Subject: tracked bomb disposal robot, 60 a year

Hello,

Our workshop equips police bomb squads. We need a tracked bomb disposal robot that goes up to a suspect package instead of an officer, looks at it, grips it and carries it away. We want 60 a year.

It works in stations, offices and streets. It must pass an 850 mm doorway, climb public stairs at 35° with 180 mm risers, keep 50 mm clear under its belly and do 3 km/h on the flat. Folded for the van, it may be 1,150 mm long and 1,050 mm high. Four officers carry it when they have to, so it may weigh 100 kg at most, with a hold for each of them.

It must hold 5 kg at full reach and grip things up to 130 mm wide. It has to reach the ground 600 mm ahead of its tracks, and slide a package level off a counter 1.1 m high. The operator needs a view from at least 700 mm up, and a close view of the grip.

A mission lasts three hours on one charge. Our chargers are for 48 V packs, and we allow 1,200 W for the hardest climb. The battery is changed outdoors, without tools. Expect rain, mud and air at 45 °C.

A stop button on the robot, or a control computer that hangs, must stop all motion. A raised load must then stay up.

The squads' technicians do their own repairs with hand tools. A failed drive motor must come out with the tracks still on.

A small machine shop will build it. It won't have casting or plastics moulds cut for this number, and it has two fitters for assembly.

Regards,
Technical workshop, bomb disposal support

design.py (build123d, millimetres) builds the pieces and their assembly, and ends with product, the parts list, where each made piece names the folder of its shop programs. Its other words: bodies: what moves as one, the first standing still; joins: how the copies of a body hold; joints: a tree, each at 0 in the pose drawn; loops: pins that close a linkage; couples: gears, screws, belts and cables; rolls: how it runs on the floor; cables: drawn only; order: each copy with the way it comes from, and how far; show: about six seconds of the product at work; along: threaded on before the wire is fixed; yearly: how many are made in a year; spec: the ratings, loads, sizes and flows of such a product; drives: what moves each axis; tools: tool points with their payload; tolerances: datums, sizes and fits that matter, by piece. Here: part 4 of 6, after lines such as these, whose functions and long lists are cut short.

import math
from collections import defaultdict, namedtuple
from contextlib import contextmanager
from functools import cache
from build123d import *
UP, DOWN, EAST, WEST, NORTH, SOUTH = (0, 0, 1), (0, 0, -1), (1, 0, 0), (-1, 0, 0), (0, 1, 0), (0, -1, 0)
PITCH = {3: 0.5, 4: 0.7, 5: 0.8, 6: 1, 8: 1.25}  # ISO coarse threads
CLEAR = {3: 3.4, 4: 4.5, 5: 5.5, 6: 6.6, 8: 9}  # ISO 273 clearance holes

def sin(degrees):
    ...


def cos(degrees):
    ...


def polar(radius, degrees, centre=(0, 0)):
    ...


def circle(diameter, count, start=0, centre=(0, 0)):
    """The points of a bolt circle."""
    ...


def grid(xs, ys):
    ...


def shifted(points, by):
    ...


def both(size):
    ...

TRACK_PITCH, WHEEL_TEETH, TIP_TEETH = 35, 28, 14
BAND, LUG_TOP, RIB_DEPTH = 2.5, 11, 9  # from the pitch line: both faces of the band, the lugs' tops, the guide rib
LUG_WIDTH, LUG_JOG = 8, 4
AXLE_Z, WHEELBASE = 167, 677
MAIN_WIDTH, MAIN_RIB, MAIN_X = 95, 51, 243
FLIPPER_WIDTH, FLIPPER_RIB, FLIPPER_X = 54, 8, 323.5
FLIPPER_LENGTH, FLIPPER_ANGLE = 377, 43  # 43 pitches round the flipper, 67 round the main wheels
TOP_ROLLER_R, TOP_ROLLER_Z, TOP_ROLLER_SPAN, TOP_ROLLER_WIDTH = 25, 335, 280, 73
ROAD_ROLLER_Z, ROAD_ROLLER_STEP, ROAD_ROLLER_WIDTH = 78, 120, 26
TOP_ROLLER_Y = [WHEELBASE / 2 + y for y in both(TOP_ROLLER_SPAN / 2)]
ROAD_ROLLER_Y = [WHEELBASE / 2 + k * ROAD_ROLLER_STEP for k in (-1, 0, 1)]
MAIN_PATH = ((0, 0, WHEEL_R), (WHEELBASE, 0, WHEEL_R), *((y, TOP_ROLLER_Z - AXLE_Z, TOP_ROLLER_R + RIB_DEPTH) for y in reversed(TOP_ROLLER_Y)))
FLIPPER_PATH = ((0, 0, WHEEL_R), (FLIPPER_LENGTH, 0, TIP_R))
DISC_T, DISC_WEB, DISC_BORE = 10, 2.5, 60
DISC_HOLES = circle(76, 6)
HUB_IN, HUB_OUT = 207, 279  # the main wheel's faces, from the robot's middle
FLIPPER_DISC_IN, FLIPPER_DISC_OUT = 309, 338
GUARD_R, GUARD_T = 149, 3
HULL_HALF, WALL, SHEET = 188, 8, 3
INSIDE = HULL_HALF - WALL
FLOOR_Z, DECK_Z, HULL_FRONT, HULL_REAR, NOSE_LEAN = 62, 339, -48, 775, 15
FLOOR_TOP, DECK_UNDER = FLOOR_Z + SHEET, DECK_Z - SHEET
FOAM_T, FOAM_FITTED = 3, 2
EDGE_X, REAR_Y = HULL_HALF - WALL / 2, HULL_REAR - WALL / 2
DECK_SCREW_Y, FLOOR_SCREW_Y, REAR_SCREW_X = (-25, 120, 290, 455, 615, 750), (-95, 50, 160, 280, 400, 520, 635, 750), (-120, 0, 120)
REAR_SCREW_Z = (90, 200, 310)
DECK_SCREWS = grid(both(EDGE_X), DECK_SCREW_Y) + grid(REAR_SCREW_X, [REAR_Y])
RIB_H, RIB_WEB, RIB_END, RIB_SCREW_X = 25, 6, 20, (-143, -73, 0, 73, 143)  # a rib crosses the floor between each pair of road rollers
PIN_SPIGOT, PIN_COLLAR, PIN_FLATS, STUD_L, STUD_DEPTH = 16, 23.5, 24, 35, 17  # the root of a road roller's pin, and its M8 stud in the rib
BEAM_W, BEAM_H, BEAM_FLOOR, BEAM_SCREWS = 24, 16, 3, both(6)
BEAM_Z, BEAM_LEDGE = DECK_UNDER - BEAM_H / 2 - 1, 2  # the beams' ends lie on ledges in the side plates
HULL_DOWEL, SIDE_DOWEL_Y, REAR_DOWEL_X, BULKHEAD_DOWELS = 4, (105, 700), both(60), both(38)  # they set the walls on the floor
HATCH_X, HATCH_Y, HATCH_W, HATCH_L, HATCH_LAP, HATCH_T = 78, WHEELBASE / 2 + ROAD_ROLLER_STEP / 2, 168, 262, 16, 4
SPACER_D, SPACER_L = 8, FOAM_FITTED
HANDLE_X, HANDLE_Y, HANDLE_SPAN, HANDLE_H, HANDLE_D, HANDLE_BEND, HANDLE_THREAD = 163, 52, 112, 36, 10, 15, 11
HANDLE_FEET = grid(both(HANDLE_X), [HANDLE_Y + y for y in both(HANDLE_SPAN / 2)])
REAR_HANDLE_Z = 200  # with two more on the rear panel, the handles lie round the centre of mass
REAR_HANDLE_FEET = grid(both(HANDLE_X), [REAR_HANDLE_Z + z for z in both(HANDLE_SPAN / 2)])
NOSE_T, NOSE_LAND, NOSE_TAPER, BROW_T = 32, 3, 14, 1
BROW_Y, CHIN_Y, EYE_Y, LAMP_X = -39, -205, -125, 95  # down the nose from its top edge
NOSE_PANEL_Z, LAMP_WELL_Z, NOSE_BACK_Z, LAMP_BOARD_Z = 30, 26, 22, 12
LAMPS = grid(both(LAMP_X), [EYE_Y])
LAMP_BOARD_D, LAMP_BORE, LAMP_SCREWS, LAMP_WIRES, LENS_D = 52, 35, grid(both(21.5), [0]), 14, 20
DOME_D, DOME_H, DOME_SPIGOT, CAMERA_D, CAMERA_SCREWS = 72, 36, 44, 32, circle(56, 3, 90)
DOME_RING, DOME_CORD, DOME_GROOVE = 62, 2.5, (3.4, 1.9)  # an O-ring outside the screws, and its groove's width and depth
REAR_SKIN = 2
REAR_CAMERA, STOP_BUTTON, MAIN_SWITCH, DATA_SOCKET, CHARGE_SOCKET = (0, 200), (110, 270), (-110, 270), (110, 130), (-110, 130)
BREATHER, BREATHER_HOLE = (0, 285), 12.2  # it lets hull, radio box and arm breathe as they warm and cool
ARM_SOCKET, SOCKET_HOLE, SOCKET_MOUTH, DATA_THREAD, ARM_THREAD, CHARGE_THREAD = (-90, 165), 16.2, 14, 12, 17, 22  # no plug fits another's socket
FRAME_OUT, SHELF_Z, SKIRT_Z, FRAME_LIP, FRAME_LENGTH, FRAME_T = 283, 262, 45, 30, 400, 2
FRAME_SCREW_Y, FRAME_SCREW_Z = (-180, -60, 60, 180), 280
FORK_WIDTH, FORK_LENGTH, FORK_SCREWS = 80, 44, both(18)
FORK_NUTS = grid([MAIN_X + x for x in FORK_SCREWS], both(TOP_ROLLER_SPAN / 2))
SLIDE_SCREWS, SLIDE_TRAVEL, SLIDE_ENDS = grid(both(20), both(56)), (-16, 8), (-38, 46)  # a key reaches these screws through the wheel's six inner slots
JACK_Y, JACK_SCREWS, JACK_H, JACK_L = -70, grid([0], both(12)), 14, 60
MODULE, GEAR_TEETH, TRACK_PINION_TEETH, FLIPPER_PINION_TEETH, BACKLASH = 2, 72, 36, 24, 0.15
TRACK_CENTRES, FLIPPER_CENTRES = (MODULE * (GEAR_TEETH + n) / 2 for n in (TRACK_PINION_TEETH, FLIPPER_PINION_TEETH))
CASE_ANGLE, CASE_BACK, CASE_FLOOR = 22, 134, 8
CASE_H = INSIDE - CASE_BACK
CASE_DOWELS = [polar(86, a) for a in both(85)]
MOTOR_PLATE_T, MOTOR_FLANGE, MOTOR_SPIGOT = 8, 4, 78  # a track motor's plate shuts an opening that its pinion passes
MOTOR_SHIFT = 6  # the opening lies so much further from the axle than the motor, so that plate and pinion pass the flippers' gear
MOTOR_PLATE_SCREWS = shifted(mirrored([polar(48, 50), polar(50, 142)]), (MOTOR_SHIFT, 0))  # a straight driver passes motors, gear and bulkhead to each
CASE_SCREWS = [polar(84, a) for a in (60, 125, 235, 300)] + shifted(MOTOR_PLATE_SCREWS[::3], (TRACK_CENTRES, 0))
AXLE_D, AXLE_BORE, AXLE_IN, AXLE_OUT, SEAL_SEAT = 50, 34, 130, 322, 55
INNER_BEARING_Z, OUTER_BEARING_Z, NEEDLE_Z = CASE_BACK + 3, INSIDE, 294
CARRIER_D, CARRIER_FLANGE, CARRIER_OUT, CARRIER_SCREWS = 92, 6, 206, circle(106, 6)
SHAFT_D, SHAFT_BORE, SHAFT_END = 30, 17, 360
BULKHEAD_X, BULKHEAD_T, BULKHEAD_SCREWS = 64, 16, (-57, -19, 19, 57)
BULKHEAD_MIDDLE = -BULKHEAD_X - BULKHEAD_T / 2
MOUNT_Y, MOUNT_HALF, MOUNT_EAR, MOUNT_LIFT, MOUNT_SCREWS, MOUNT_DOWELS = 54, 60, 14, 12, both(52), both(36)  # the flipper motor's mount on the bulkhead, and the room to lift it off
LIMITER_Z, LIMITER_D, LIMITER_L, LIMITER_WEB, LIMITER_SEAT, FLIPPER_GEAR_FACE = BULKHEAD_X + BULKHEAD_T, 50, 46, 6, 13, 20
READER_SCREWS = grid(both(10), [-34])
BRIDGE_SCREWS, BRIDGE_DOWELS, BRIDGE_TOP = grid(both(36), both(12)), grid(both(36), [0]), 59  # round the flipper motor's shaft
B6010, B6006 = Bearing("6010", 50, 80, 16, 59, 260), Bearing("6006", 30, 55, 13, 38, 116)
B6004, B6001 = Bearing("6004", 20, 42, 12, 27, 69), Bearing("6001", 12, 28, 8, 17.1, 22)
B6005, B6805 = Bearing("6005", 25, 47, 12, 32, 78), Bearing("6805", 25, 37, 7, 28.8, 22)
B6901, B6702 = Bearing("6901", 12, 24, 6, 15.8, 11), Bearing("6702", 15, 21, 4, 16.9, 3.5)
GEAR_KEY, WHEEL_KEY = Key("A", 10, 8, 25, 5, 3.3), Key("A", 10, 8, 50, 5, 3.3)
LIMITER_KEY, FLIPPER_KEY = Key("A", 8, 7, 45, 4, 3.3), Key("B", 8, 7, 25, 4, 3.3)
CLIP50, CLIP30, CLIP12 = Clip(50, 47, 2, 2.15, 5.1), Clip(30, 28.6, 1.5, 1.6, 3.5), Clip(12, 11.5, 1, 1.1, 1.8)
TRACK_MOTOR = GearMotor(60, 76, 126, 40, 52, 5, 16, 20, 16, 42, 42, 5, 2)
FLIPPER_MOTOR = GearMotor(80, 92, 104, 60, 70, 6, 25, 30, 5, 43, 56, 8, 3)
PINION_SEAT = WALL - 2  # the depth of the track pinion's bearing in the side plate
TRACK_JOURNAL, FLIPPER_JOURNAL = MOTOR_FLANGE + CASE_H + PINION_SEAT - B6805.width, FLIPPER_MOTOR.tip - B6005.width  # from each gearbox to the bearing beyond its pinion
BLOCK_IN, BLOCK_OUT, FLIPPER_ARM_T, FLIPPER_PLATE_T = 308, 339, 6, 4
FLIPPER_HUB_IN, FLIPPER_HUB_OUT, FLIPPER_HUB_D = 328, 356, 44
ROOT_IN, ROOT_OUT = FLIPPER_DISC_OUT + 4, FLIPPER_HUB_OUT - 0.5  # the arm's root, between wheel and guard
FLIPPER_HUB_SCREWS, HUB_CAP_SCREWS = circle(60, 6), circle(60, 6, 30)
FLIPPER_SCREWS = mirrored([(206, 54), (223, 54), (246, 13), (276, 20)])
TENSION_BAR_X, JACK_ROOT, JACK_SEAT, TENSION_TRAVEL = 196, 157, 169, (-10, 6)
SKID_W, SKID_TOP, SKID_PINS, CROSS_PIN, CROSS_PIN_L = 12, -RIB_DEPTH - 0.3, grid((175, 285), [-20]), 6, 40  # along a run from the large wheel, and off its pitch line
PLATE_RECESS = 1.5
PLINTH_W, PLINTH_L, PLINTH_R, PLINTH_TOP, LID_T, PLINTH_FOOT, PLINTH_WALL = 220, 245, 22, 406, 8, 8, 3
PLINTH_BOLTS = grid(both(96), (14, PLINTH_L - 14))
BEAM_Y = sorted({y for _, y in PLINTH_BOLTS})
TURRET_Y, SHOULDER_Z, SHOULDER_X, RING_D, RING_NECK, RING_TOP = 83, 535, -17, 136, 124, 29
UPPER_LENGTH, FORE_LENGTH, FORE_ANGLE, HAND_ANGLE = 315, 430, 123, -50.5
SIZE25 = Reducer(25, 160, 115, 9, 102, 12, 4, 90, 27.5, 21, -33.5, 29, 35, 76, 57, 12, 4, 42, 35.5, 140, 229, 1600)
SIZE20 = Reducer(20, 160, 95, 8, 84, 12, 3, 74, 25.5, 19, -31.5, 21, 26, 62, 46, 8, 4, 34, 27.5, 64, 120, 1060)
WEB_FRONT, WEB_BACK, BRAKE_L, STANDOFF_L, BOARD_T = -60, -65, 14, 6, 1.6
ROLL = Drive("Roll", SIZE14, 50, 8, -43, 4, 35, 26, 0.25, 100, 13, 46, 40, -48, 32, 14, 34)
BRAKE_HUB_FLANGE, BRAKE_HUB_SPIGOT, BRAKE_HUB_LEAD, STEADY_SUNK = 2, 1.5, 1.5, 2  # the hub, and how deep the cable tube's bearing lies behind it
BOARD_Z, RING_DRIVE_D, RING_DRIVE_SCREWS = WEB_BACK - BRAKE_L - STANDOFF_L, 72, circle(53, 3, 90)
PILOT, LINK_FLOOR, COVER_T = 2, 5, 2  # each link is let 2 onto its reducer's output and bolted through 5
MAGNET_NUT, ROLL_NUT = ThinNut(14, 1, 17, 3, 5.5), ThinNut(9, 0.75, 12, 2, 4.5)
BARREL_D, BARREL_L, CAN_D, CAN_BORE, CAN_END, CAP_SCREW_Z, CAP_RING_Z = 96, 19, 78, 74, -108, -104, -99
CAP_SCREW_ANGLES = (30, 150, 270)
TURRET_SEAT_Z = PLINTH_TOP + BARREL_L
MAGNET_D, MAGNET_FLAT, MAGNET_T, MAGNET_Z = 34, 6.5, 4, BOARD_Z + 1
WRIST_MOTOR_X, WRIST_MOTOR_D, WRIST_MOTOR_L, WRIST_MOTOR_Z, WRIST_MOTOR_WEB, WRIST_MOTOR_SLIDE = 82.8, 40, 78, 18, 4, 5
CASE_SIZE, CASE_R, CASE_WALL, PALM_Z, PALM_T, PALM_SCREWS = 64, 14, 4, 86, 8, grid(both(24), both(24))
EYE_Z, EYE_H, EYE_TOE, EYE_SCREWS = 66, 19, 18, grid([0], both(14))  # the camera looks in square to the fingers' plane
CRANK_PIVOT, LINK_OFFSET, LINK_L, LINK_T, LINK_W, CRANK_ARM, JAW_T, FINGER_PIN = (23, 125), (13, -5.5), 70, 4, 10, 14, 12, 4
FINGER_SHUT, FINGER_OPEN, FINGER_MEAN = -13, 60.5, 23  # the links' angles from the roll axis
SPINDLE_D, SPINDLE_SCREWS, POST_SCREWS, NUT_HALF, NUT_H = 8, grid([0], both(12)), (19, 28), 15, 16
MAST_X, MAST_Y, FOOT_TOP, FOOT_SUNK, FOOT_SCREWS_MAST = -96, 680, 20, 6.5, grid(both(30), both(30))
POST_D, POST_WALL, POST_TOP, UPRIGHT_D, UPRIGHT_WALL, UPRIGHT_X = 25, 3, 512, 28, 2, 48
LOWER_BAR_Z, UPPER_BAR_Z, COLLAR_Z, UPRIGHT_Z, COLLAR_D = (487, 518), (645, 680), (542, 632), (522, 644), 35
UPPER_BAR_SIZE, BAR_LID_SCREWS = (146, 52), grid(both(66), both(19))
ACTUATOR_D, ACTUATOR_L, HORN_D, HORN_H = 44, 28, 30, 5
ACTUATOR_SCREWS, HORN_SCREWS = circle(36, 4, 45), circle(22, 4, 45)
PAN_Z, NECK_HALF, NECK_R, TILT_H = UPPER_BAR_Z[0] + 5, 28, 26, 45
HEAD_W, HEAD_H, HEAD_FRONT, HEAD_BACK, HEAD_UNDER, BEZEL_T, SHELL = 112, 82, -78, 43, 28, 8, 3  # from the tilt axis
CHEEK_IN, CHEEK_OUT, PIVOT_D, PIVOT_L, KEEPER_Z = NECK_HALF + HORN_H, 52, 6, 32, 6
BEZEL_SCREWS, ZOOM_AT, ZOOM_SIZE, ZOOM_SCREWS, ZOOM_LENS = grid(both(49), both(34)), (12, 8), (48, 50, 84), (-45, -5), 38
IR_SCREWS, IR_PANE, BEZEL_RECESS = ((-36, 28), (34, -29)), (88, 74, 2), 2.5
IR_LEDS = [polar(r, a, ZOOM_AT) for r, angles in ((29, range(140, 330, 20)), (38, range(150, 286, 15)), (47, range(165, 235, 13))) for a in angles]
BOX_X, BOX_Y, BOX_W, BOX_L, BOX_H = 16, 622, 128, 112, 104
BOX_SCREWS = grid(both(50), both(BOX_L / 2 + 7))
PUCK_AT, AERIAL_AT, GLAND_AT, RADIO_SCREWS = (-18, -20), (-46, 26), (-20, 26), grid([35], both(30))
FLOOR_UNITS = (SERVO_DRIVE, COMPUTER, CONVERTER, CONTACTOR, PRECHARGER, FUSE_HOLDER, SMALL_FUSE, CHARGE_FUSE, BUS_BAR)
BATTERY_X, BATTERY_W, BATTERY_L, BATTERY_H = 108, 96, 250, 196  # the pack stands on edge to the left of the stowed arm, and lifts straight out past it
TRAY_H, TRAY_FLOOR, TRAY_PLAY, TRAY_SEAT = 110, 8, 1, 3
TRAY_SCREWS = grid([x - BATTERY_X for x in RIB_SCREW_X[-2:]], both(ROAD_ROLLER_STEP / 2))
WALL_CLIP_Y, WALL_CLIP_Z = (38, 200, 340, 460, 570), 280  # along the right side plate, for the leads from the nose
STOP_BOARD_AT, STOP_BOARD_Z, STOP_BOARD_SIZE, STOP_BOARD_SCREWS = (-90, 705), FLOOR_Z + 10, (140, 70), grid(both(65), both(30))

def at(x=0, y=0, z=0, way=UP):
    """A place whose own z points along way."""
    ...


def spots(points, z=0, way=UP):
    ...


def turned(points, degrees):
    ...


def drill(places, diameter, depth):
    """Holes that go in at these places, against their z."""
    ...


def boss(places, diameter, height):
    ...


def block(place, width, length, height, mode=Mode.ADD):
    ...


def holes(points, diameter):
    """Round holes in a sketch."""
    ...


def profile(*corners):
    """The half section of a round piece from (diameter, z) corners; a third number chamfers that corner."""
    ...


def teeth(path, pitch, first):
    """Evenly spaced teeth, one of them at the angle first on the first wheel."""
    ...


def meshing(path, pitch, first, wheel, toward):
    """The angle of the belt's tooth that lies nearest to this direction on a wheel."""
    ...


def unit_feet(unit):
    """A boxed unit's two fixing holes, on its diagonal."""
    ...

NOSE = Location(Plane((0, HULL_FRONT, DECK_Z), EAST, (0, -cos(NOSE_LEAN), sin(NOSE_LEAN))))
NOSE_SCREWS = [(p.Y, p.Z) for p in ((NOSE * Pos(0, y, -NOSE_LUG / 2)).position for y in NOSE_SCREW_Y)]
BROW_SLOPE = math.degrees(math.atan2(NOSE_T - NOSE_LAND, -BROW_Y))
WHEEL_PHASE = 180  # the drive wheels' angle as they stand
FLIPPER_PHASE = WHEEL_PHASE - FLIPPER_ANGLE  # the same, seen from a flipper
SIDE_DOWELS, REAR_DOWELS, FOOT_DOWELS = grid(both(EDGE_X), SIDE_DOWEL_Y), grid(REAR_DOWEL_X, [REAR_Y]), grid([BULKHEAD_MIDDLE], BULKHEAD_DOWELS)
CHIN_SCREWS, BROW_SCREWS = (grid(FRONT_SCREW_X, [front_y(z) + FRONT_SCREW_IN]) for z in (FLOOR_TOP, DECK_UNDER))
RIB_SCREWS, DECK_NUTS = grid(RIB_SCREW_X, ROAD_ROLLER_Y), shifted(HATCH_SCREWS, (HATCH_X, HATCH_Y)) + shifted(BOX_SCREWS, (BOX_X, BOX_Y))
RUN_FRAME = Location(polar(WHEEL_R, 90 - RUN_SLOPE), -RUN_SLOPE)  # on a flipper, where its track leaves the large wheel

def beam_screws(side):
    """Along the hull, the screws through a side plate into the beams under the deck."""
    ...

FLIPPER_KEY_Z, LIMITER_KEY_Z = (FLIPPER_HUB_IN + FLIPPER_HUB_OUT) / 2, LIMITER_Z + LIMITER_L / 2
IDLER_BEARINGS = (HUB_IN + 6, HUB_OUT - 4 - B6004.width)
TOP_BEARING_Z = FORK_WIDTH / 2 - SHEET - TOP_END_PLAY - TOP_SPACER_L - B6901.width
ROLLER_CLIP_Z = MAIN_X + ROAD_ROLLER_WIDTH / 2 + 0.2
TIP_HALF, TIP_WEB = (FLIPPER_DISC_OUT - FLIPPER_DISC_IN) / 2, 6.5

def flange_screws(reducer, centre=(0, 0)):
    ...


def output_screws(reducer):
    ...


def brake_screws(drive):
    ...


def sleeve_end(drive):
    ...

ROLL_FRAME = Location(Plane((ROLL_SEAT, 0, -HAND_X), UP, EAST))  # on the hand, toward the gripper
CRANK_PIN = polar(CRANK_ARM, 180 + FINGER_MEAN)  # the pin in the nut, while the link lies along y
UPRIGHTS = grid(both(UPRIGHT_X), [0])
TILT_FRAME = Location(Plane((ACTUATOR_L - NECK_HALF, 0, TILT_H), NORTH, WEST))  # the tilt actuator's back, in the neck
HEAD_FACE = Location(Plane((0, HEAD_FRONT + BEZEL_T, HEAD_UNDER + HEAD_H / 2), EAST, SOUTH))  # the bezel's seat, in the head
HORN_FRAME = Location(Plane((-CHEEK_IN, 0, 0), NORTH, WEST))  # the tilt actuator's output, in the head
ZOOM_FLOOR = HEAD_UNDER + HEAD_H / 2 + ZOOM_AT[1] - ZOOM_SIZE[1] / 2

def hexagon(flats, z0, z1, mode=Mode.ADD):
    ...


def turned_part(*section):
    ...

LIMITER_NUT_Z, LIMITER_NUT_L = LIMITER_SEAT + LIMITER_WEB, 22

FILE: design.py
def make_gripper_camera():
    """A barrel on a foot; its lens looks along x, and in toward the jaws."""
    barrel = Pos(0, 0, EYE_H) * Rot(0, 90 + EYE_TOE, 0)
    with BuildPart() as camera:
        with BuildSketch():
            RectangleRounded(20, 36, 4)
            holes(EYE_SCREWS, CLEAR[3])
        extrude(amount=6)
        block(Pos(), 16, 12, EYE_H)
        boss([barrel * Pos(0, 0, -16)], 19, 34)
        drill([barrel * Pos(0, 0, 18)], 14, 1.5)
    return camera.part


# ---- Bought units of the mast and the radio box
def make_actuator():
    with BuildPart() as case:
        revolve(profile((0, 0), (ACTUATOR_D, 0, 0.5), (ACTUATOR_D, ACTUATOR_L, 0.5), (HORN_D + 0.2, ACTUATOR_L), (HORN_D + 0.2, ACTUATOR_L - 8), (0, ACTUATOR_L - 8)), Axis.Z)
        drill(spots(ACTUATOR_SCREWS, 0, DOWN), 3, 7)
    return case.part


def make_actuator_horn():
    with BuildPart() as horn:
        boss([at(z=ACTUATOR_L - 7.9)], HORN_D, HORN_H + 7.9)
        drill(spots(HORN_SCREWS, ACTUATOR_L + HORN_H), 3, 7)
    return horn.part


ZOOM_FRONT = HEAD_FRONT + BEZEL_T + 8


def make_zoom_camera():
    """In the head's frame, but on z = 0 and x = 0."""
    width, height, length = ZOOM_SIZE
    with BuildPart() as camera:
        block(Pos(0, ZOOM_FRONT + length / 2), width, length, height)
        boss([at(0, ZOOM_FRONT, height / 2, SOUTH)], ZOOM_LENS - 4, 10)
        drill([at(0, ZOOM_FRONT - 10, height / 2, SOUTH)], ZOOM_LENS - 10, 2)
        drill(spots(grid([0], ZOOM_SCREWS), 0, DOWN), 3, 6)
    return camera.part


def make_infrared_board():
    with BuildPart() as board:
        with BuildSketch():
            with Locations((-1, -1)):
                RectangleRounded(82, 70, 4)
            holes([ZOOM_AT], ZOOM_LENS)
            holes(IR_SCREWS, 3.2)
        extrude(amount=-BOARD_T)
        with Locations(*IR_LEDS):
            add(turned_part((0, 0), (5, 0), (5, 5), (3, 6.7), (0, 7.2)))
    return board.part


RADIO_SIZE = (48, 84, 34)


def make_radio():
    with BuildPart() as radio:
        block(Pos(RADIO_SCREWS[0][0]), *RADIO_SIZE)
        drill(spots(RADIO_SCREWS, 0, DOWN), 3, 7)
    return radio.part


def make_puck_antenna():
    return turned_part((0, -12), (12, -12), (12, 0), (54, 0), (54, 7), (48, 11), (30, 13), (0, 13.5))


def make_stub_aerial():
    """A knuckle on a stud, and the aerial folded along x."""
    with BuildPart() as aerial:
        revolve(profile((0, -12), (12, -12), (12, 0), (22, 0), (22, 30, 3), (0, 30)), Axis.Z)
        boss([at(0, 0, 18, EAST)], 18, 74)
        boss([at(x, 0, 18, EAST) for x in range(16, 60, 8)], 26, 5)
    return aerial.part


def make_gland():
    with BuildPart() as gland:
        revolve(profile((0, -8), (12, -8), (12, 5.5), (16.7, 5.5), (16.7, 16), (12, 22), (0, 22)), Axis.Z)
        hexagon(15, 0, 3.5)
        drill([at(z=22)], 5, 30)
    return gland.part


def lowest_lug(path, first, turn):
    """How far below the front axle a track's lugs reach, when its path is turned so far."""
    lugs = [polar(side, angle - 90, polar(LUG_TOP, angle, point)) for point, angle in teeth(path, TRACK_PITCH, first) for side in (-LUG_WIDTH / 2, LUG_WIDTH / 2 + LUG_JOG)]
    return -min(z for _, z in turned(lugs, turn))


FLIPPER_TURN, TILT = 180 + FLIPPER_ANGLE, 0
for _ in range(20):
    LIFT = lowest_lug(MAIN_PATH, WHEEL_PHASE, -TILT)
    TILT += math.degrees((lowest_lug(FLIPPER_PATH, FLIPPER_PHASE, FLIPPER_TURN - TILT) - LIFT) / (WHEELBASE + FLIPPER_LENGTH))
HULL = Pos(0, 0, LIFT) * Rot(-TILT, 0, 0) * Pos(0, 0, -AXLE_Z)

# ---- Where each copy goes, in the order of assembly
PLACES, BODIES, STEPS = defaultdict(list), defaultdict(list), [[]]
JOINS, JOINTS, COUPLES, LOOPS, DRIVES, CABLES = [], [], [], [], [], []


def frame(origin, x, z, within=HULL):
    return within * Location(Plane(origin, x, z))


def point(within, *xyz):
    return [round(v, 3) for v in (within * Pos(*xyz)).position]


def heading(within, way=UP):
    return [round(v, 6) for v in (within * Pos(*way)).position - within.position]


def place(body, name, where):
    PLACES[name].append(where)
    BODIES[body].append(f"{name}-{len(PLACES[name])}")
    return BODIES[body][-1]


def last(name):
    return f"{name}-{len(PLACES[name])}"


def put(body, name, *places, way=UP, travel=40, **joins):
    """Brings copies in along their own z, or along way; joins name the copy that each is glued, pressed or clamped to."""
    rows = defaultdict(list)
    for where in places:
        rows[tuple(heading(where, way))].append(place(body, name, where))
        JOINS.extend([last(name), other, how] for how, other in joins.items())
    STEPS[-1] += [{"put": row, "from": list(direction), "travel": travel} for direction, row in rows.items()]
    return last(name)


def put_unit(where, parts, way=UP, travel=40):
    """The parts of one bought unit, each on its body."""
    row = [place(body, name, where) for name, body in parts.items()]
    STEPS[-1].append({"put": row, "from": heading(where, way), "travel": travel})
    return row


def lay(body, name, where):
    STEPS[-1].append({"put": [place(body, name, where)], "in_place": "wound"})
    return last(name)


def lay_track(body, name, where):
    """A track: its base, which lies on the wheels, the cord and the outer layer, cured into one."""
    base, cord, band = (lay(body, name + layer, where) for layer in (" base", " cord", ""))
    JOINS.extend([band, insert, "overmould"] for insert in (base, cord))
    return base


@contextmanager
def aside(name, within, way=UP, travel=100, path=()):
    """What is built on the bench first, and then brought in as one: along way, or by the moves of path, from its place outward."""
    STEPS.append([])
    yield
    steps = STEPS.pop()
    moves = {"path": [heading(within, move) for move in path]} if path else {"from": heading(within, way), "travel": travel}
    STEPS[-1] += [{"group": name, "steps": steps}, {"put": [f"@{name}"], **moves}]


# Screws are of class 10.9 or 12.9 in zinc flake. Threadlocker secures them, and seals those that pass the hull's skin
SCREWS = {"Cap screw": "ISO4762", "Button screw": "ISO7380", "Countersunk screw": "ISO10642", "Set screw": "ISO4026"}
CAP, BUTTON, SUNK, GRUB = SCREWS


def screw(body, kind, thread, length, within, places):
    return put(body, f"{kind} M{thread}x{length}", *[within * where for where in places], travel=length + 2)


def bearing(size, where, inner, outer, housing, way=UP, how="press"):
    """In its housing, against a shoulder."""
    rings = put_unit(where, {f"Bearing {size.name} inner ring": inner, f"Bearing {size.name} outer ring": outer}, way, size.width + 20)
    JOINS.append([rings[1], last(housing), how])


def circlip(body, clip, shaft, z, way, travel):
    """In its groove, with the face toward the held part at z."""
    return put(body, f"Circlip {clip.shaft}", shaft * Pos(0, 0, z - (way < 0) * clip.thick), way=(0, 0, math.copysign(1, travel)), travel=abs(travel))


def key(body, size, shaft, diameter, z):
    return put(body, f"Key {size.width}x{size.height}x{size.length}", frame((diameter / 2 - size.in_shaft, 0, z), UP, EAST, shaft), travel=12)


def hinge(name, on, moves, within, way=UP, **more):
    JOINTS.append({"name": name, "type": "hinge", "on": on, "moves": moves, "at": point(within), "axis": heading(within, way), **more})


def drive(joint, by, rated, peak, speed, brake=True):
    DRIVES.append({"joint": joint, "by": by, "rated": rated, "peak": peak, "speed": speed, "brake": brake})


FLIP = Rot(180, 0, 0)


def gear_motor(name, motor, body, where, pinion_teeth, toward, gear_turn):
    """A gear motor, with its pinion in mesh with a gear that lies opposite to toward and is turned by gear_turn. Retaining compound keeps the key from hammering."""
    shaft = where * Rot(0, 0, toward + 180 + 180 / pinion_teeth + (toward - gear_turn) * GEAR_TEETH / pinion_teeth)
    pair = [place("hull", f"{name} motor", where), place(body, f"{name} motor shaft", shaft)]
    STEPS[-1].append({"put": pair, "from": heading(where, DOWN), "travel": motor.end + 10})
    screw("hull", CAP, motor.screw, 16 if motor is TRACK_MOTOR else 20, where, spots(circle(motor.pcd, 4, 45), MOTOR_PLATE_T if motor is TRACK_MOTOR else BULKHEAD_T - 6))
    put(body, f"{name} pinion", shaft, travel=motor.tip, glue=pair[1])
    hinge(body, "hull", body, where)
    return pair


def floor_dowels(points):
    put("hull", "Dowel 4x10", *[HULL * where for where in spots(points, FLOOR_Z)], way=DOWN, travel=12, press="Floor-1")


def wall_screws(thread, points, *sides):
    """Through the side plates, at these (y, z)."""
    screw("hull", BUTTON, thread, 16, HULL, [at(side * HULL_HALF, y, z, (side, 0, 0)) for side in sides for y, z in points])


# The floor and its electrics
FLOOR = HULL * Pos(0, 0, FLOOR_TOP)
TRAY, STOP_BOARD = FLOOR * Pos(BATTERY_X, HATCH_Y, RIB_H), HULL * Pos(*STOP_BOARD_AT, STOP_BOARD_Z)
put("hull", "Floor", HULL * Pos(0, 0, FLOOR_Z))
put("hull", "Clinch standoff", *[HULL * where for where in spots(shifted(STOP_BOARD_SCREWS, STOP_BOARD_AT), FLOOR_Z)], way=DOWN, travel=15, press="Floor-1")
for title, unit in zip(("Servo drive", "Computer", "Converter", "Contactor", "Precharger", "Main fuse", "Converter fuse", "Charge fuse", "Distribution block"), FLOOR_UNITS):
    put("hull", title, *[FLOOR * Pos(*spot) for spot in unit.places])
    screw("hull", BUTTON, 4, 10, FLOOR, spots([p for spot in unit.places for p in shifted(unit_feet(unit), spot)], -SHEET, DOWN))
put("hull", "Stop board", STOP_BOARD)
screw("hull", CAP, 3, 5, STOP_BOARD, spots(STOP_BOARD_SCREWS, BOARD_T))
put("hull", "Floor rib", *[FLOOR * Pos(0, y) for y in ROAD_ROLLER_Y])
screw("hull", BUTTON, 4, 10, FLOOR, spots(RIB_SCREWS, -SHEET, DOWN))  # finger tight, until the rollers' pins are in
floor_dowels(FOOT_DOWELS)

# The flipper drive
SIDES = {side: frame((0, 0, AXLE_Z), NORTH, (side, 0, 0)) for side in (1, -1)}
SIDE_NAMES = {1: "left", -1: "right"}
BULKHEAD, SHAFT = frame((-BULKHEAD_X, 0, AXLE_Z), SOUTH, WEST), SIDES[-1] * Rot(0, 0, -FLIPPER_TURN)
FLIPPER_MOTOR_AT = BULKHEAD * Pos(0, FLIPPER_CENTRES)
with aside("flipper drive", HULL, travel=60):
    put("hull", "Flipper bulkhead", BULKHEAD)
    bearing(B6006, BULKHEAD * Pos(0, 0, BULKHEAD_T - B6006.width), "flippers", "hull", "Flipper bulkhead", how="glue")
    with aside("flipper shaft", SHAFT, travel=SHAFT_END + 60):
        put("flippers", "Flipper shaft", SHAFT)
        for turn in (0, 180):
            key("flippers", LIMITER_KEY, SHAFT * Rot(0, 0, turn), SHAFT_D, LIMITER_KEY_Z)
        with aside("torque limiter", SHAFT, travel=SHAFT_END):
            put("flippers", "Torque limiter hub", SHAFT * Pos(0, 0, LIMITER_Z))
            put("flippers", "Flipper gear", BULKHEAD * Pos(0, 0, BULKHEAD_T + LIMITER_SEAT + LIMITER_WEB / 2) * Rot(0, 0, 90))
            put("flippers", "Torque limiter nut", SHAFT * Pos(0, 0, LIMITER_Z + LIMITER_NUT_Z))
        circlip("flippers", CLIP30, SHAFT, LIMITER_Z + LIMITER_L, 1, SHAFT_END)
    circlip("flippers", CLIP30, SHAFT, LIMITER_Z - B6006.width, -1, -SHAFT_END - 50)
    put("hull", "Dowel 8x20", *[BULKHEAD * at(x, MOUNT_Y - 12, BULKHEAD_T / 2, NORTH) for x in MOUNT_DOWELS], press="Flipper bulkhead-1")
    put("flippers", "Flipper encoder ring", SHAFT * Pos(0, 0, BULKHEAD_X - 10), way=DOWN, travel=SHAFT_END + 50, glue="Flipper shaft-1")
    put("hull", "Encoder reader", BULKHEAD * Pos(0, READER_SCREWS[0][1]) * FLIP, travel=15)
    screw("hull", CAP, 3, 16, BULKHEAD, spots(READER_SCREWS, -10, DOWN))
screw("hull", BUTTON, 6, 12, HULL, spots(grid([BULKHEAD_MIDDLE], BULKHEAD_SCREWS), FLOOR_Z, DOWN))
hinge("flippers", "hull", "flippers", SIDES[1], DOWN)

# The side plates, each with its axle and gear case, slide onto the flipper shaft
TRACK_MOTOR_AT = {side: SIDES[side] * Rot(0, 0, CASE_ANGLE) * Pos(TRACK_CENTRES, 0, CASE_BACK - MOTOR_FLANGE) for side in SIDES}
for side, name in SIDE_NAMES.items():
    base, wheel = SIDES[side], f"{name} track"
    axle, case = base * Rot(0, 0, side * WHEEL_PHASE), base * Rot(0, 0, CASE_ANGLE) * Pos(0, 0, CASE_BACK)
    with aside(f"{name} side", base, travel=SHAFT_END + 70):
        put("hull", f"{name.title()} side plate", base * Pos(0, 0, INSIDE))
        put("hull", "Bearing carrier", base)
        screw("hull", CAP, 5, 12, base, spots(CARRIER_SCREWS, HULL_HALF + CARRIER_FLANGE))
        bearing(B6010, base * Pos(0, 0, OUTER_BEARING_Z), wheel, "hull", "Bearing carrier", DOWN)
        put(wheel, "Hollow axle", axle, travel=90)
        put("hull", "Axle seal", base * Pos(0, 0, CARRIER_OUT - 8), travel=130, press=last("Bearing carrier"))
        JOINS.append([put_unit(axle * Pos(0, 0, NEEDLE_Z), {"Needles": "flippers", "Needle cup": wheel})[1], last("Hollow axle"), "press"])
        put(wheel, "Flipper shaft seal", axle * Pos(0, 0, AXLE_OUT - 5), press=last("Hollow axle"))
        key(wheel, GEAR_KEY, axle, AXLE_D, (INNER_BEARING_Z + B6010.width + OUTER_BEARING_Z) / 2)
        put(wheel, "Track gear", axle, way=DOWN, travel=60)
        put("hull", "Dowel 8x20", *[case * where for where in spots(CASE_DOWELS, CASE_H - 12)], way=DOWN, press=f"{name.title()} side plate-1")
        with aside(f"{name} gear case", base, DOWN, 70):
            put("hull", "Gear case", case)
            bearing(B6010, base * Pos(0, 0, INNER_BEARING_Z), wheel, "hull", "Gear case")
        screw("hull", BUTTON, 5, 16, case, spots(CASE_SCREWS, CASE_H + WALL))
        circlip(wheel, CLIP50, axle, INNER_BEARING_Z, -1, -20)
    floor_dowels(grid([side * EDGE_X], SIDE_DOWEL_Y))
    screw("hull", BUTTON, 4, 10, HULL, spots(grid([side * EDGE_X], FLOOR_SCREW_Y), FLOOR_Z, DOWN))
    hinge(wheel, "hull", wheel, base, (0, 0, side))

# The road rollers: each pin is screwed from outside, through the side plate into a floor rib
for side, name in SIDE_NAMES.items():
    for k, y in enumerate(ROAD_ROLLER_Y, 1):
        pin, roller = SIDES[side] * Pos(y, side * (ROAD_ROLLER_Z - AXLE_Z)), f"{name} road roller {k}"
        put("hull", "Stud M8", pin * Pos(0, 0, INSIDE - STUD_DEPTH))
        put("hull", "Road roller pin", pin)
        middle = pin * Pos(0, 0, MAIN_X)
        with aside(roller, pin, travel=60):
            put(roller, "Road roller", middle)
            for face in (middle, middle * FLIP):
                bearing(B6901, face * Pos(0, 0, ROAD_ROLLER_WIDTH / 2 - B6901.width), "hull", roller, "Road roller")
        circlip("hull", CLIP12, pin, ROLLER_CLIP_Z, 1, 35)
        hinge(roller, "hull", roller, middle)
put("hull", "Battery tray", TRAY)
put("hull", f"{BUTTON} M4x10", *[TRAY * where for where in spots(TRAY_SCREWS, TRAY_SEAT)], travel=TRAY_H + 10)
put("hull", "Cable clip", *[frame((-INSIDE, y, WALL_CLIP_Z), NORTH, EAST) for y in WALL_CLIP_Y], travel=20, glue="Right side plate-1")

# The rear panel and the beams
REAR = frame((0, HULL_REAR - WALL, 0), WEST, NORTH)
with aside("rear panel", REAR, travel=80):
    put("hull", "Rear panel", REAR)
    put("hull", "Drive camera", REAR * Pos(*REAR_CAMERA), way=DOWN)
    screw("hull", CAP, 3, 10, REAR, spots(shifted(CAMERA_SCREWS, REAR_CAMERA), -3, DOWN))
    for title, nut, spot in (("Stop button", 22, STOP_BUTTON), ("Main switch", 22, MAIN_SWITCH), ("Data socket", 16, DATA_SOCKET), ("Charge socket", 16, CHARGE_SOCKET), ("Breather", 12, BREATHER)):
        put("hull", title, REAR * at(*spot, WALL), travel=60)
        put("hull", f"Panel nut M{nut}", REAR * at(*spot, WALL - REAR_SKIN, DOWN), travel=50)
    put("hull", "Stop contacts", REAR * Pos(*STOP_BUTTON, WALL), way=DOWN, travel=20)
    for title, spot in (("Data socket cap", DATA_SOCKET), ("Charge socket cap", CHARGE_SOCKET)):
        put("hull", title, REAR * at(*spot, WALL + SOCKET_MOUTH), travel=10)
    put("hull", "Handle", *[REAR * Pos(x, REAR_HANDLE_Z, WALL) for x in both(HANDLE_X)])
    screw("hull", CAP, 5, 16, REAR, spots(REAR_HANDLE_FEET, 0, DOWN))
floor_dowels(REAR_DOWELS)
screw("hull", BUTTON, 4, 10, HULL, spots(grid(REAR_SCREW_X, [REAR_Y]), FLOOR_Z, DOWN))
wall_screws(4, grid([REAR_Y], REAR_SCREW_Z), *SIDES)
put("hull", "Cross beam", *[HULL * Pos(0, y, DECK_UNDER) for y in BEAM_Y])
put("hull", "Mast beam", HULL * Pos(0, MAST_Y, DECK_UNDER))
for side in SIDES:
    wall_screws(5, grid(beam_screws(side), [BEAM_Z]), side)

# The three motors come in through the open top, each with its pinion, and leave the same way: tracks, walls and beams stay on
with aside("flipper motor", HULL, path=[(0, 0, MOUNT_LIFT - 2), (0, 95, 0), (0, 0, 130)]):
    put("hull", "Flipper motor mount", BULKHEAD)
    motor_pair = gear_motor("Flipper", FLIPPER_MOTOR, "flipper motor", FLIPPER_MOTOR_AT, FLIPPER_PINION_TEETH, 90, 90)
    put("hull", "Dowel 8x20", *[FLIPPER_MOTOR_AT * where for where in spots(BRIDGE_DOWELS, BULKHEAD_T - 10)], press="Flipper motor mount-1")
    with aside("pinion bridge", FLIPPER_MOTOR_AT, travel=50):
        put("hull", "Pinion bridge", FLIPPER_MOTOR_AT)
        bearing(B6005, FLIPPER_MOTOR_AT * Pos(0, 0, FLIPPER_JOURNAL), "flipper motor", "hull", "Pinion bridge", DOWN)
    screw("hull", CAP, 6, 55, FLIPPER_MOTOR_AT, spots(BRIDGE_SCREWS, BRIDGE_TOP))
screw("hull", CAP, 8, 30, BULKHEAD, [at(x, MOUNT_Y + MOUNT_EAR, BULKHEAD_T / 2, NORTH) for x in MOUNT_SCREWS])
put("hull", "Spacer M8", HULL * Pos(BULKHEAD_MIDDLE, BEAM_Y[0], DECK_UNDER - BEAM_H - MOUNT_LIFT), way=NORTH)
screw("hull", CAP, 8, 25, HULL, [at(BULKHEAD_MIDDLE, BEAM_Y[0], DECK_UNDER - BEAM_H + BEAM_FLOOR)])
COUPLES.append({"follows": "flipper motor", "drive": "flippers", "ratio": -GEAR_TEETH / FLIPPER_PINION_TEETH, "between": ["Flipper pinion-1", "Flipper gear-1"]})
drive("flippers", motor_pair, 260, 400, 30)

for side, gear_name in ((-1, "Track gear-2"), (1, "Track gear-1")):
    name, where = SIDE_NAMES[side], TRACK_MOTOR_AT[side]
    free = B6805.width + 1
    with aside(f"{name} motor", HULL, path=[(-side * free, 0, 0), (0, *polar(MOTOR_SHIFT, side * CASE_ANGLE)), (-side * (CASE_H + PINION_SEAT + 1 - free), 0, 0), (0, 35, 0), (0, 0, 280)]):
        put("hull", "Track motor plate", where)
        motor_pair = gear_motor("Track", TRACK_MOTOR, f"{name} motor", where, TRACK_PINION_TEETH, 0, side * WHEEL_PHASE - CASE_ANGLE)
        rings = put_unit(where * Pos(0, 0, TRACK_JOURNAL), {"Bearing 6805 inner ring": f"{name} motor", "Bearing 6805 outer ring": "hull"})
        JOINS.append([rings[0], last("Track pinion"), "press"])  # it slides into the side plate, and leaves with the motor
    reach = 40 if side > 0 else TRACK_MOTOR.box_l + TRACK_MOTOR.motor_l + 20
    for points, back in ((MOTOR_PLATE_SCREWS[:2], []), (MOTOR_PLATE_SCREWS[2:], [(0, 60, 0)])):
        row = [place("hull", f"{CAP} M5x12", where * spot) for spot in spots(points, 0, DOWN)]
        STEPS[-1].append({"put": row, "path": [heading(HULL, move) for move in ((-side * reach, 0, 0), *back, (0, 0, 280))]})
    COUPLES.append({"follows": f"{name} motor", "drive": f"{name} track", "ratio": -side * GEAR_TEETH / TRACK_PINION_TEETH, "between": [last("Track pinion"), gear_name]})
    drive(f"{name} track", motor_pair, 57, 150, 360)

# The nose
FRONT = HULL * NOSE
DOME = FRONT * Pos(0, EYE_Y, NOSE_PANEL_Z)
with aside("nose", FRONT, travel=60):
    put("hull", "Nose", FRONT)
    put("hull", "Brow strip", FRONT * Pos(0, 0, NOSE_LAND) * Rot(-BROW_SLOPE, 0, 0), glue="Nose-1")
    put("hull", "O-ring 62", DOME * Pos(0, 0, -DOME_GROOVE[1] / 2), travel=10)
    with aside("dome", DOME, travel=20):
        put("hull", "Camera dome", DOME)
        put("hull", "Dome glass", DOME * Pos(0, 0, DOME_H - 4), glue="Camera dome-1")
    put("hull", "Drive camera", FRONT * Pos(0, EYE_Y, NOSE_BACK_Z), way=DOWN, travel=60)
    screw("hull", CAP, 3, 16, FRONT, spots(shifted(CAMERA_SCREWS, (0, EYE_Y)), NOSE_BACK_Z - 3, DOWN))
    put("hull", "Lamp lens", *[FRONT * where for where in spots(LAMPS, NOSE_BACK_Z)], way=DOWN, glue="Nose-1")
    put("hull", "Lamp board", *[FRONT * Pos(*lamp, LAMP_BOARD_Z - BOARD_T) * Rot(0, 0, turn) for lamp, turn in zip(LAMPS, (0, 180))], way=DOWN)
    screw("hull", CAP, 3, 6, FRONT, spots([p for lamp in LAMPS for p in shifted(LAMP_SCREWS, lamp)], LAMP_BOARD_Z - BOARD_T, DOWN))
wall_screws(5, NOSE_SCREWS, *SIDES)
screw("hull", BUTTON, 4, 10, HULL, spots(CHIN_SCREWS, FLOOR_Z, DOWN))


def main_wheel(body, hub, where):
    """A hub with its inner sprocket disc; the outer one follows when the track is on."""
    put(body, hub, where)
    inner = put(body, "Sprocket disc", where * Pos(0, 0, HUB_IN) * FLIP)
    screw(body, SUNK, 6, 20, where, spots(DISC_HOLES, HUB_IN, DOWN))
    return inner


def slide_screws(where, points):
    put("hull", "Washer M6", *[where * spot for spot in spots(points, HULL_HALF + 8)])
    screw("hull", CAP, 6, 16, where, spots(points, HULL_HALF + 9.6))


# The running gear and the flipper of each side
for side, name in SIDE_NAMES.items():
    base, wheel, idler, tip = SIDES[side], f"{name} track", f"{name} idler", f"{name} tip wheel"
    axle, rear, flipper = base * Rot(0, 0, side * WHEEL_PHASE), base * Pos(WHEELBASE, 0), base * Rot(0, 0, side * FLIPPER_TURN)
    circlip("flippers", CLIP30, flipper, FLIPPER_HUB_IN, -1, 40)
    for turn in (0, 180):
        key("flippers", FLIPPER_KEY, flipper * Rot(0, 0, turn), SHAFT_D, FLIPPER_KEY_Z)
    with aside(f"{name} idler slide", base):
        put("hull", "Idler slide", rear * Pos(0, 0, HULL_HALF))
        put("hull", "Stub axle", rear, press=last("Idler slide"))
    slide_screws(rear, SLIDE_SCREWS[1:3])  # finger tight, until the track is tensioned
    jack = rear * Pos(JACK_Y, 0, HULL_HALF)
    put("hull", "Jack block", jack)
    screw("hull", BUTTON, 5, 20, jack, spots(JACK_SCREWS, JACK_H))
    put("hull", "Nut M6", frame((-7, 0, JACK_H / 2), NORTH, WEST, jack), travel=10)
    put("hull", "Jack bolt", frame((SLIDE_ENDS[0] - JACK_Y - JACK_L, 0, JACK_H / 2), NORTH, WEST, jack), travel=JACK_L + 2)
    turn = rear * Rot(0, 0, side * meshing(MAIN_PATH, TRACK_PITCH, WHEEL_PHASE, 1, 0))
    with aside(f"{name} idler", base):
        rear_discs = [main_wheel(idler, "Idler hub", turn)]
        for z, way in zip(IDLER_BEARINGS, (DOWN, UP)):
            bearing(B6004, rear * Pos(0, 0, z), "hull", idler, "Idler hub", way)
    put("hull", "End washer", rear * Pos(0, 0, IDLER_BEARINGS[1] + B6004.width))
    screw("hull", BUTTON, 6, 12, rear, [at(z=IDLER_BEARINGS[1] + B6004.width + 3)])
    hinge(idler, "hull", idler, rear * Pos(0, 0, MAIN_X), (0, 0, side))
    key(wheel, WHEEL_KEY, axle, AXLE_D, MAIN_X)
    with aside(f"{name} drive wheel", base, travel=160):
        front_discs = [main_wheel(wheel, "Drive hub", axle)]
    shelf = HULL * Pos(0, WHEELBASE / 2) * Rot(0, 0, 90 - 90 * side)
    with aside(f"{name} side frame", base, travel=190):
        side_frame = put("hull", "Side frame", shelf)
        put("hull", "Clinch nut", *[shelf * where for where in spots(FORK_NUTS, SHELF_Z - FRAME_T, DOWN)], travel=10, press=side_frame)
        for k, y in enumerate(TOP_ROLLER_Y, 1):
            fork, roller = HULL * Pos(side * MAIN_X, y, SHELF_Z), f"{name} top roller {k}"
            pin = base * Pos(y, side * (TOP_ROLLER_Z - AXLE_Z), MAIN_X)
            put("hull", "Roller fork", fork)
            screw("hull", BUTTON, 5, 8, fork, spots(grid(FORK_SCREWS, [0]), SHEET))
            with aside(roller, HULL, travel=50):
                put("hull", "Top roller pin", pin)
                put(roller, "Top roller", pin, travel=80)
                for face in (pin, pin * FLIP):
                    bearing(B6901, face * Pos(0, 0, TOP_BEARING_Z), "hull", roller, "Top roller")
                    put("hull", "Spacer M12", face * Pos(0, 0, TOP_BEARING_Z + B6901.width), travel=15)
            screw("hull", BUTTON, 6, 12, pin, [at(z=way * FORK_WIDTH / 2, way=(0, 0, way)) for way in both(1)])
            hinge(roller, "hull", roller, pin)
    screw("hull", BUTTON, 5, 10, shelf, [at(HULL_HALF + FRAME_T, y, FRAME_SCREW_Z, EAST) for y in FRAME_SCREW_Y])
    screw("hull", BUTTON, 6, 12, shelf, [at(FRAME_OUT, y - WHEELBASE / 2, ROAD_ROLLER_Z, EAST) for y in ROAD_ROLLER_Y])
    belt = lay_track("hull", "Main track", SIDES[1] * Pos(0, 0, side * MAIN_X))
    rear_discs.append(put(idler, "Sprocket disc", turn * Pos(0, 0, HUB_OUT)))
    screw(idler, SUNK, 6, 20, turn, spots(DISC_HOLES, HUB_OUT))
    front_discs.append(put(wheel, "Sprocket disc", axle * Pos(0, 0, HUB_OUT), travel=100))
    circlip(wheel, CLIP50, axle, HUB_OUT, 1, 90)
    slide_screws(rear, SLIDE_SCREWS[::3])
    COUPLES += [{"follows": idler, "drive": wheel, "between": list(pair), "belt": belt} for pair in zip(rear_discs, front_discs)]
    put(wheel, "Wheel drum", axle, travel=90)
    flipper_discs = [put(wheel, "Sprocket disc", axle * Pos(0, 0, FLIPPER_DISC_IN) * FLIP, way=DOWN, travel=60)]
    put(wheel, "Disc spacer", axle * Pos(0, 0, FLIPPER_DISC_IN + DISC_T), travel=50)
    flipper_discs += [put(wheel, "Sprocket disc", axle * Pos(0, 0, FLIPPER_DISC_OUT))]
    screw(wheel, SUNK, 6, 80, axle, spots(DISC_HOLES, FLIPPER_DISC_OUT))
    end = flipper * Pos(FLIPPER_LENGTH, 0, FLIPPER_X)
    with aside(f"{name} flipper", base, travel=70):
        put("flippers", "Flipper arm", flipper)
        put("flippers", "Flipper hub", flipper)
        screw("flippers", SUNK, 6, 12, flipper, spots(FLIPPER_HUB_SCREWS, ROOT_IN, DOWN))
        faces = (flipper * Pos(0, 0, BLOCK_IN) * FLIP, flipper * Pos(0, 0, BLOCK_OUT))
        put("flippers", "Flipper plate", faces[0])
        put("flippers", "Tension bar", flipper * Pos(TENSION_BAR_X, 0, FLIPPER_X))
        put("flippers", "Nut M6", frame((JACK_SEAT, 0, FLIPPER_X), NORTH, EAST, flipper), travel=10)
        screw("flippers", GRUB, 6, 40, flipper, [at(TENSION_BAR_X + 2 - 40, 0, FLIPPER_X, WEST)])
        with aside(f"{name} tip wheel", base, travel=50):
            put(tip, "Tip wheel", end * Rot(0, 0, side * meshing(FLIPPER_PATH, TRACK_PITCH, FLIPPER_PHASE, 1, 0)))
            put("flippers", "Tip axle", end)
            for face in (end, end * FLIP):
                bearing(B6001, face * Pos(0, 0, TIP_WEB), "flippers", tip, "Tip wheel")
                put("flippers", "Shim ring", face * Pos(0, 0, TIP_WEB + B6001.width), travel=5)
        for k, half in enumerate((Pos(), FLIP), 1):
            skid = flipper * Pos(0, 0, FLIPPER_X) * half * RUN_FRAME
            with aside(f"{name} skid {k}", base, travel=50):
                put("flippers", "Track skid", skid)
                put("flippers", "Dowel 6x40", *[skid * where for where in spots(SKID_PINS, -CROSS_PIN_L / 2)], press=last("Track skid"))
        put("flippers", "Flipper plate", faces[1])
        for face in faces:
            screw("flippers", BUTTON, 5, 10, face, spots([*FLIPPER_SCREWS, (TENSION_BAR_X, 0)], FLIPPER_PLATE_T - PLATE_RECESS) + [at(FLIPPER_LENGTH, 0, FLIPPER_PLATE_T)])
    circlip("flippers", CLIP30, flipper, FLIPPER_HUB_OUT, 1, 10)
    hinge(tip, "flippers", tip, end, (0, 0, side))
    belt = lay_track("flippers", "Flipper track", SIDES[1] * Rot(0, 0, FLIPPER_TURN) * Pos(0, 0, side * FLIPPER_X))
    COUPLES += [{"follows": tip, "drive": wheel, "between": [last("Tip wheel"), disc], "belt": belt} for disc in flipper_discs]
    put("flippers", "Wheel guard", flipper * Pos(0, 0, FLIPPER_HUB_OUT))
    put("flippers", "Hub cap", flipper * Pos(0, 0, FLIPPER_HUB_OUT + GUARD_T))
    screw("flippers", SUNK, 4, 12, flipper, spots(HUB_CAP_SCREWS, FLIPPER_HUB_OUT + GUARD_T + 3))

# The deck, with handles, mast and radio box
DECK, MAST = HULL * Pos(0, 0, DECK_Z), HULL * Pos(MAST_X, MAST_Y)
PAN = MAST * Pos(0, 0, PAN_Z)
NECK = PAN * Pos(0, 0, ACTUATOR_L + HORN_H)
HEAD, BOX = NECK * Pos(0, 0, TILT_H), DECK * Pos(BOX_X, BOX_Y)
BEZEL = HEAD * HEAD_FACE
with aside("deck", HULL):
    put("hull", "Deck", HULL * Pos(0, 0, DECK_UNDER))
    put("hull", "Blind clinch nut", *[DECK * where for where in spots(DECK_NUTS, -SHEET, DOWN)], travel=10, press="Deck-1")
    put("hull", "Arm socket", DECK * Pos(*ARM_SOCKET))
    put("hull", "Panel nut M16", DECK * at(*ARM_SOCKET, -SHEET, DOWN), travel=25)
    put("hull", "Radio", BOX)  # the deck takes its heat
    screw("hull", BUTTON, 3, 8, BOX, spots(RADIO_SCREWS, -SHEET, DOWN))
    put("hull", "Handle", *[DECK * Pos(x, HANDLE_Y) for x in both(HANDLE_X)])
    screw("hull", CAP, 5, 12, DECK, spots(HANDLE_FEET, -SHEET, DOWN))
    with aside("radio box", BOX, travel=60):
        put("hull", "Radio box", BOX)
        for title, where in (("Puck antenna", at(*PUCK_AT, BOX_H)), ("Stub aerial", Pos(*AERIAL_AT, BOX_H) * Rot(0, 0, 180)), ("Cable gland", at(-BOX_W / 2, *GLAND_AT, WEST))):
            put("hull", title, BOX * where, travel=20)
            put("hull", "Panel nut M12", BOX * where * at(z=-SHELL, way=DOWN), travel=15)
    put("hull", "Washer M4", *[BOX * where for where in spots(BOX_SCREWS, 5)], travel=5)
    screw("hull", BUTTON, 4, 12, BOX, spots(BOX_SCREWS, 5.8))
screw("hull", BUTTON, 4, 10, DECK, spots(DECK_SCREWS + BROW_SCREWS))
with aside("mast", MAST, travel=30):
    put("hull", "Mast foot", MAST * Pos(0, 0, DECK_Z))
    put("hull", "Mast post", MAST * Pos(0, 0, DECK_Z), glue="Mast foot-1")
    put("hull", "Lower mast bar", MAST, glue="Mast post-1")
    put("hull", "Cable bush", MAST * at(UPRIGHT_X, 0, LOWER_BAR_Z[0], DOWN), travel=10, press="Lower mast bar-1")
    put("hull", "Mast upright", *[MAST * where for where in spots(UPRIGHTS, UPRIGHT_Z[0])], glue="Lower mast bar-1")
    put("hull", "Upper mast bar", MAST, glue="Mast upright-1")
    JOINS.append(["Upper mast bar-1", "Mast upright-2", "glue"])
    put("hull", "Cable bush", MAST * Pos(UPRIGHT_X, 0, PAN_Z), press="Upper mast bar-1")
    drive("pan", put_unit(PAN, {"Camera actuator": "hull", "Camera actuator horn": "neck"}), 1.5, 3, 60, False)
    screw("hull", CAP, 3, 10, MAST, spots(ACTUATOR_SCREWS, UPPER_BAR_Z[0], DOWN))
    with aside("mast bar lid", MAST):
        put("hull", "Mast bar lid", MAST * Pos(0, 0, UPPER_BAR_Z[1]))
        put("hull", "Lid gasket", MAST * Pos(0, 0, UPPER_BAR_Z[1] - FOAM_T), way=DOWN, glue="Mast bar lid-1")
    screw("hull", BUTTON, 3, 8, MAST, spots(BAR_LID_SCREWS, UPPER_BAR_Z[1] + COVER_T))
    put("neck", "Camera neck", NECK)
    put("neck", f"{CAP} M3x10", *[NECK * where for where in spots(HORN_SCREWS, 5)], travel=TILT_H + NECK_R + 10)
    drive("tilt", put_unit(NECK * TILT_FRAME, {"Camera actuator": "neck", "Camera actuator horn": "head"}), 1.5, 3, 40, False)
    put("neck", f"{CAP} M3x12", *[NECK * TILT_FRAME * where for where in spots(ACTUATOR_SCREWS, -6, DOWN)], travel=40)
    with aside("head", HEAD, travel=60):
        put("head", "Camera head", HEAD)
        put("head", "Zoom camera", HEAD * Pos(ZOOM_AT[0], 0, ZOOM_FLOOR), way=SOUTH, travel=110)
        put("head", f"{CAP} M3x10", *[HEAD * where for where in spots(grid([ZOOM_AT[0]], ZOOM_SCREWS), ZOOM_FLOOR - 6, DOWN)])
        with aside("bezel", BEZEL, travel=20):
            put("head", "Camera bezel", BEZEL)
            put("head", "Lens window", BEZEL * Pos(*ZOOM_AT, BEZEL_T - 4.5), glue="Camera bezel-1")
            put("head", "Infrared window", BEZEL * Pos(0, 0, BEZEL_T - BEZEL_RECESS), glue="Camera bezel-1")
            put("head", "Spacer M4", *[BEZEL * where for where in spots(IR_SCREWS, 0, DOWN)], travel=10)
            put("head", "Infrared board", BEZEL * Pos(0, 0, -SPACER_L), way=DOWN)
            screw("head", CAP, 3, 8, BEZEL, spots(IR_SCREWS, -SPACER_L - BOARD_T, DOWN))
        put("head", "Tapping screw", *[BEZEL * where for where in spots(BEZEL_SCREWS, BEZEL_T - BEZEL_RECESS)], travel=16)
    put("head", f"{CAP} M3x12", *[HEAD * HORN_FRAME * where for where in spots(HORN_SCREWS, 6)], travel=30)
    put("head", "Dowel 6x32", HEAD * at(CHEEK_OUT - PIVOT_L, 0, 0, EAST))
    put("head", "Washer M4", HEAD * at(CHEEK_OUT, 0, KEEPER_Z, EAST), travel=5)
    put("head", "Tapping screw", HEAD * at(CHEEK_OUT + 0.8, 0, KEEPER_Z, EAST), travel=16)
for way in both(1):
    row = [place("hull", f"{CAP} M6x25", MAST * Pos(x, y, DECK_Z + FOOT_TOP - FOOT_SUNK)) for x, y in FOOT_SCREWS_MAST if y * way > 0]
    STEPS[-1].append({"put": row, "path": [heading(HULL, (0, 0, 80)), heading(HULL, (0, 100 * way, 0))]})
put("hull", "Plinth", DECK)
screw("hull", CAP, 8, 25, DECK, spots(PLINTH_BOLTS, PLINTH_FOOT))
put("hull", "Arm plug", DECK * Pos(*ARM_SOCKET, SOCKET_MOUTH))
hinge("pan", "hull", "neck", PAN)
hinge("tilt", "neck", "head", HEAD, WEST, range=[-45, 90])


def put_reducer(joint, size, where, on, moves, turn=0):
    parts = {f"Reducer {size.size} housing": on, f"Reducer {size.size} output": moves, f"Reducer {size.size} input": f"{joint} rotor"}
    _, output, shaft = put_unit(where, parts, travel=70)
    PLACES[f"Reducer {size.size} output"][-1] = where * Rot(0, 0, turn)
    hinge(f"{joint} rotor", on, f"{joint} rotor", where)
    COUPLES.append({"follows": f"{joint} rotor", "drive": joint, "ratio": -size.ratio, "between": [shaft, output], "unit": True})


def put_motor(joint, motor, where, on, moves, housing, length, turn=0):
    """The stator is bonded in. Rotor and brake hub are fixed to the reducer's input on the bench, and the reducer's pilot then leads them into the stator."""
    size, rotor = motor.reducer, f"{joint} rotor"
    stator = put(on, f"{motor.name} stator", where, travel=100, glue=housing)
    with aside(f"{joint} reducer", where, travel=100):
        put_reducer(joint, size, where, on, moves, turn)
        with aside(rotor, where, DOWN, 20):
            sleeve = put(rotor, f"{motor.name} rotor sleeve", where)
            magnets = put(rotor, f"{motor.name} rotor", where, way=DOWN, glue=sleeve)
            if motor is not ROLL:
                bearing(B6702, where * Pos(0, 0, sleeve_end(motor) + STEADY_SUNK), moves, rotor, f"{motor.name} rotor sleeve", DOWN)
        put(rotor, f"{motor.name} brake hub", where, way=DOWN, travel=10)
        screw(rotor, CAP, 3, motor.sleeve + BRAKE_HUB_FLANGE + 5, where, spots(circle(size.in_pcd, 6), sleeve_end(motor) - BRAKE_HUB_FLANGE, DOWN))
    screw(on, CAP, size.screw, length, where, spots(flange_screws(size), size.flange))
    return [stator, magnets]


def joint_front(joint, motor, where, on, moves, housing, screw_length, speed, turn=0):
    """Motor, reducer and brake of the turret, shoulder or elbow."""
    size, rotor, end = motor.reducer, f"{joint} rotor", WEB_BACK - BRAKE_L
    drive(joint, put_motor(joint, motor, where, on, moves, housing, screw_length, turn), size.rated, size.peak, speed)
    put_unit(where, {f"{motor.name} brake": on, f"{motor.name} brake disc": rotor}, DOWN, 60)
    screw(on, CAP, 3, 16, where, spots(brake_screws(motor), end + 2, DOWN))


def output_bolts(body, size, where):
    put(body, f"{CAP} M{size.out_screw}x12", *[where * place for place in spots(output_screws(size), size.out + LINK_FLOOR)], travel=70)


def fasten(body, link, size, where, tube, tube_name):
    """Screws a link to its reducer's output, and bonds its cable tube in; where is the joint, turned with the link."""
    output_bolts(body, size, where)
    put(body, f"{tube_name} cable tube", where * Pos(0, 0, size.out + LINK_FLOOR), travel=tube.length + 65, glue=link)
    return where


def joint_back(where, on, moves, output):
    """The output's encoder magnet with its nut, and the servo drive that reads it and keeps its zero."""
    put(moves, "Encoder magnet", output * Pos(0, 0, MAGNET_Z), way=DOWN)
    put(moves, "Thin nut M14", output * Pos(0, 0, MAGNET_Z - MAGNET_NUT.height), way=DOWN)
    put(on, "Standoff", *[where * place for place in spots(RING_DRIVE_SCREWS, WEB_BACK - BRAKE_L, DOWN)])
    put(on, "Joint drive", where * Pos(0, 0, BOARD_Z), way=DOWN)
    screw(on, CAP, 3, 5, where, spots(RING_DRIVE_SCREWS, BOARD_Z - BOARD_T, DOWN))


def joint_cap(name, where, on):
    with aside(f"{name} cap", where, DOWN, 20):
        put(on, "Joint cap", where)
        put(on, "O-ring 71", where * Pos(0, 0, CAP_RING_Z), travel=15)
    screw(on, BUTTON, 3, 6, where, [at(*polar(CAN_D / 2, a), CAP_SCREW_Z, (cos(a), sin(a), 0)) for a in CAP_SCREW_ANGLES])


# The arm, built on the plinth's lid
LID = HULL * Pos(0, 0, PLINTH_TOP - LID_T)
TURRET = HULL * Pos(0, TURRET_Y, TURRET_SEAT_Z)
HOUSING = frame((SHOULDER_X, TURRET_Y, SHOULDER_Z), SOUTH, WEST)
UPPER = HOUSING * Rot(0, 0, 180) * Pos(0, 0, SIZE25.out - PILOT)
ELBOW = UPPER * Pos(UPPER_LENGTH, 0, -BARREL_L) * FLIP
FORE = ELBOW * Rot(0, 0, FORE_ANGLE) * Pos(0, 0, SIZE20.out - PILOT)
WRIST = FORE * Pos(FORE_LENGTH, 0) * FLIP
HAND = WRIST * Rot(0, 0, FORE_ANGLE - HAND_ANGLE)
GRIPPER = HAND * ROLL_FRAME
PALM, FINGERS = GRIPPER * Pos(0, 0, PALM_Z), {side: frame((0, 0, 0), (side, 0, 0), (0, -side, 0), GRIPPER) for side in SIDES}
WRIST_MOTOR = FORE * Pos(WRIST_MOTOR_X, 0, WRIST_MOTOR_Z)
NUT_PIN = shifted(turned([CRANK_PIN], -FINGER_SHUT), CRANK_PIVOT)[0]
NUT_TRAVEL = CRANK_ARM * (sin(FINGER_OPEN - FINGER_MEAN) - sin(FINGER_SHUT - FINGER_MEAN))
SPINDLE_TURN = round(NUT_TRAVEL / PITCH[SPINDLE_D] * 360, -1)


def arm_hinge(name, on, moves, where, way, **more):
    """Its rotor turns about the reducer's z, whichever way the joint counts."""
    hinge(name, on, moves, where, way, **more)
    next(couple for couple in COUPLES if couple["drive"] == name)["ratio"] *= way[2]
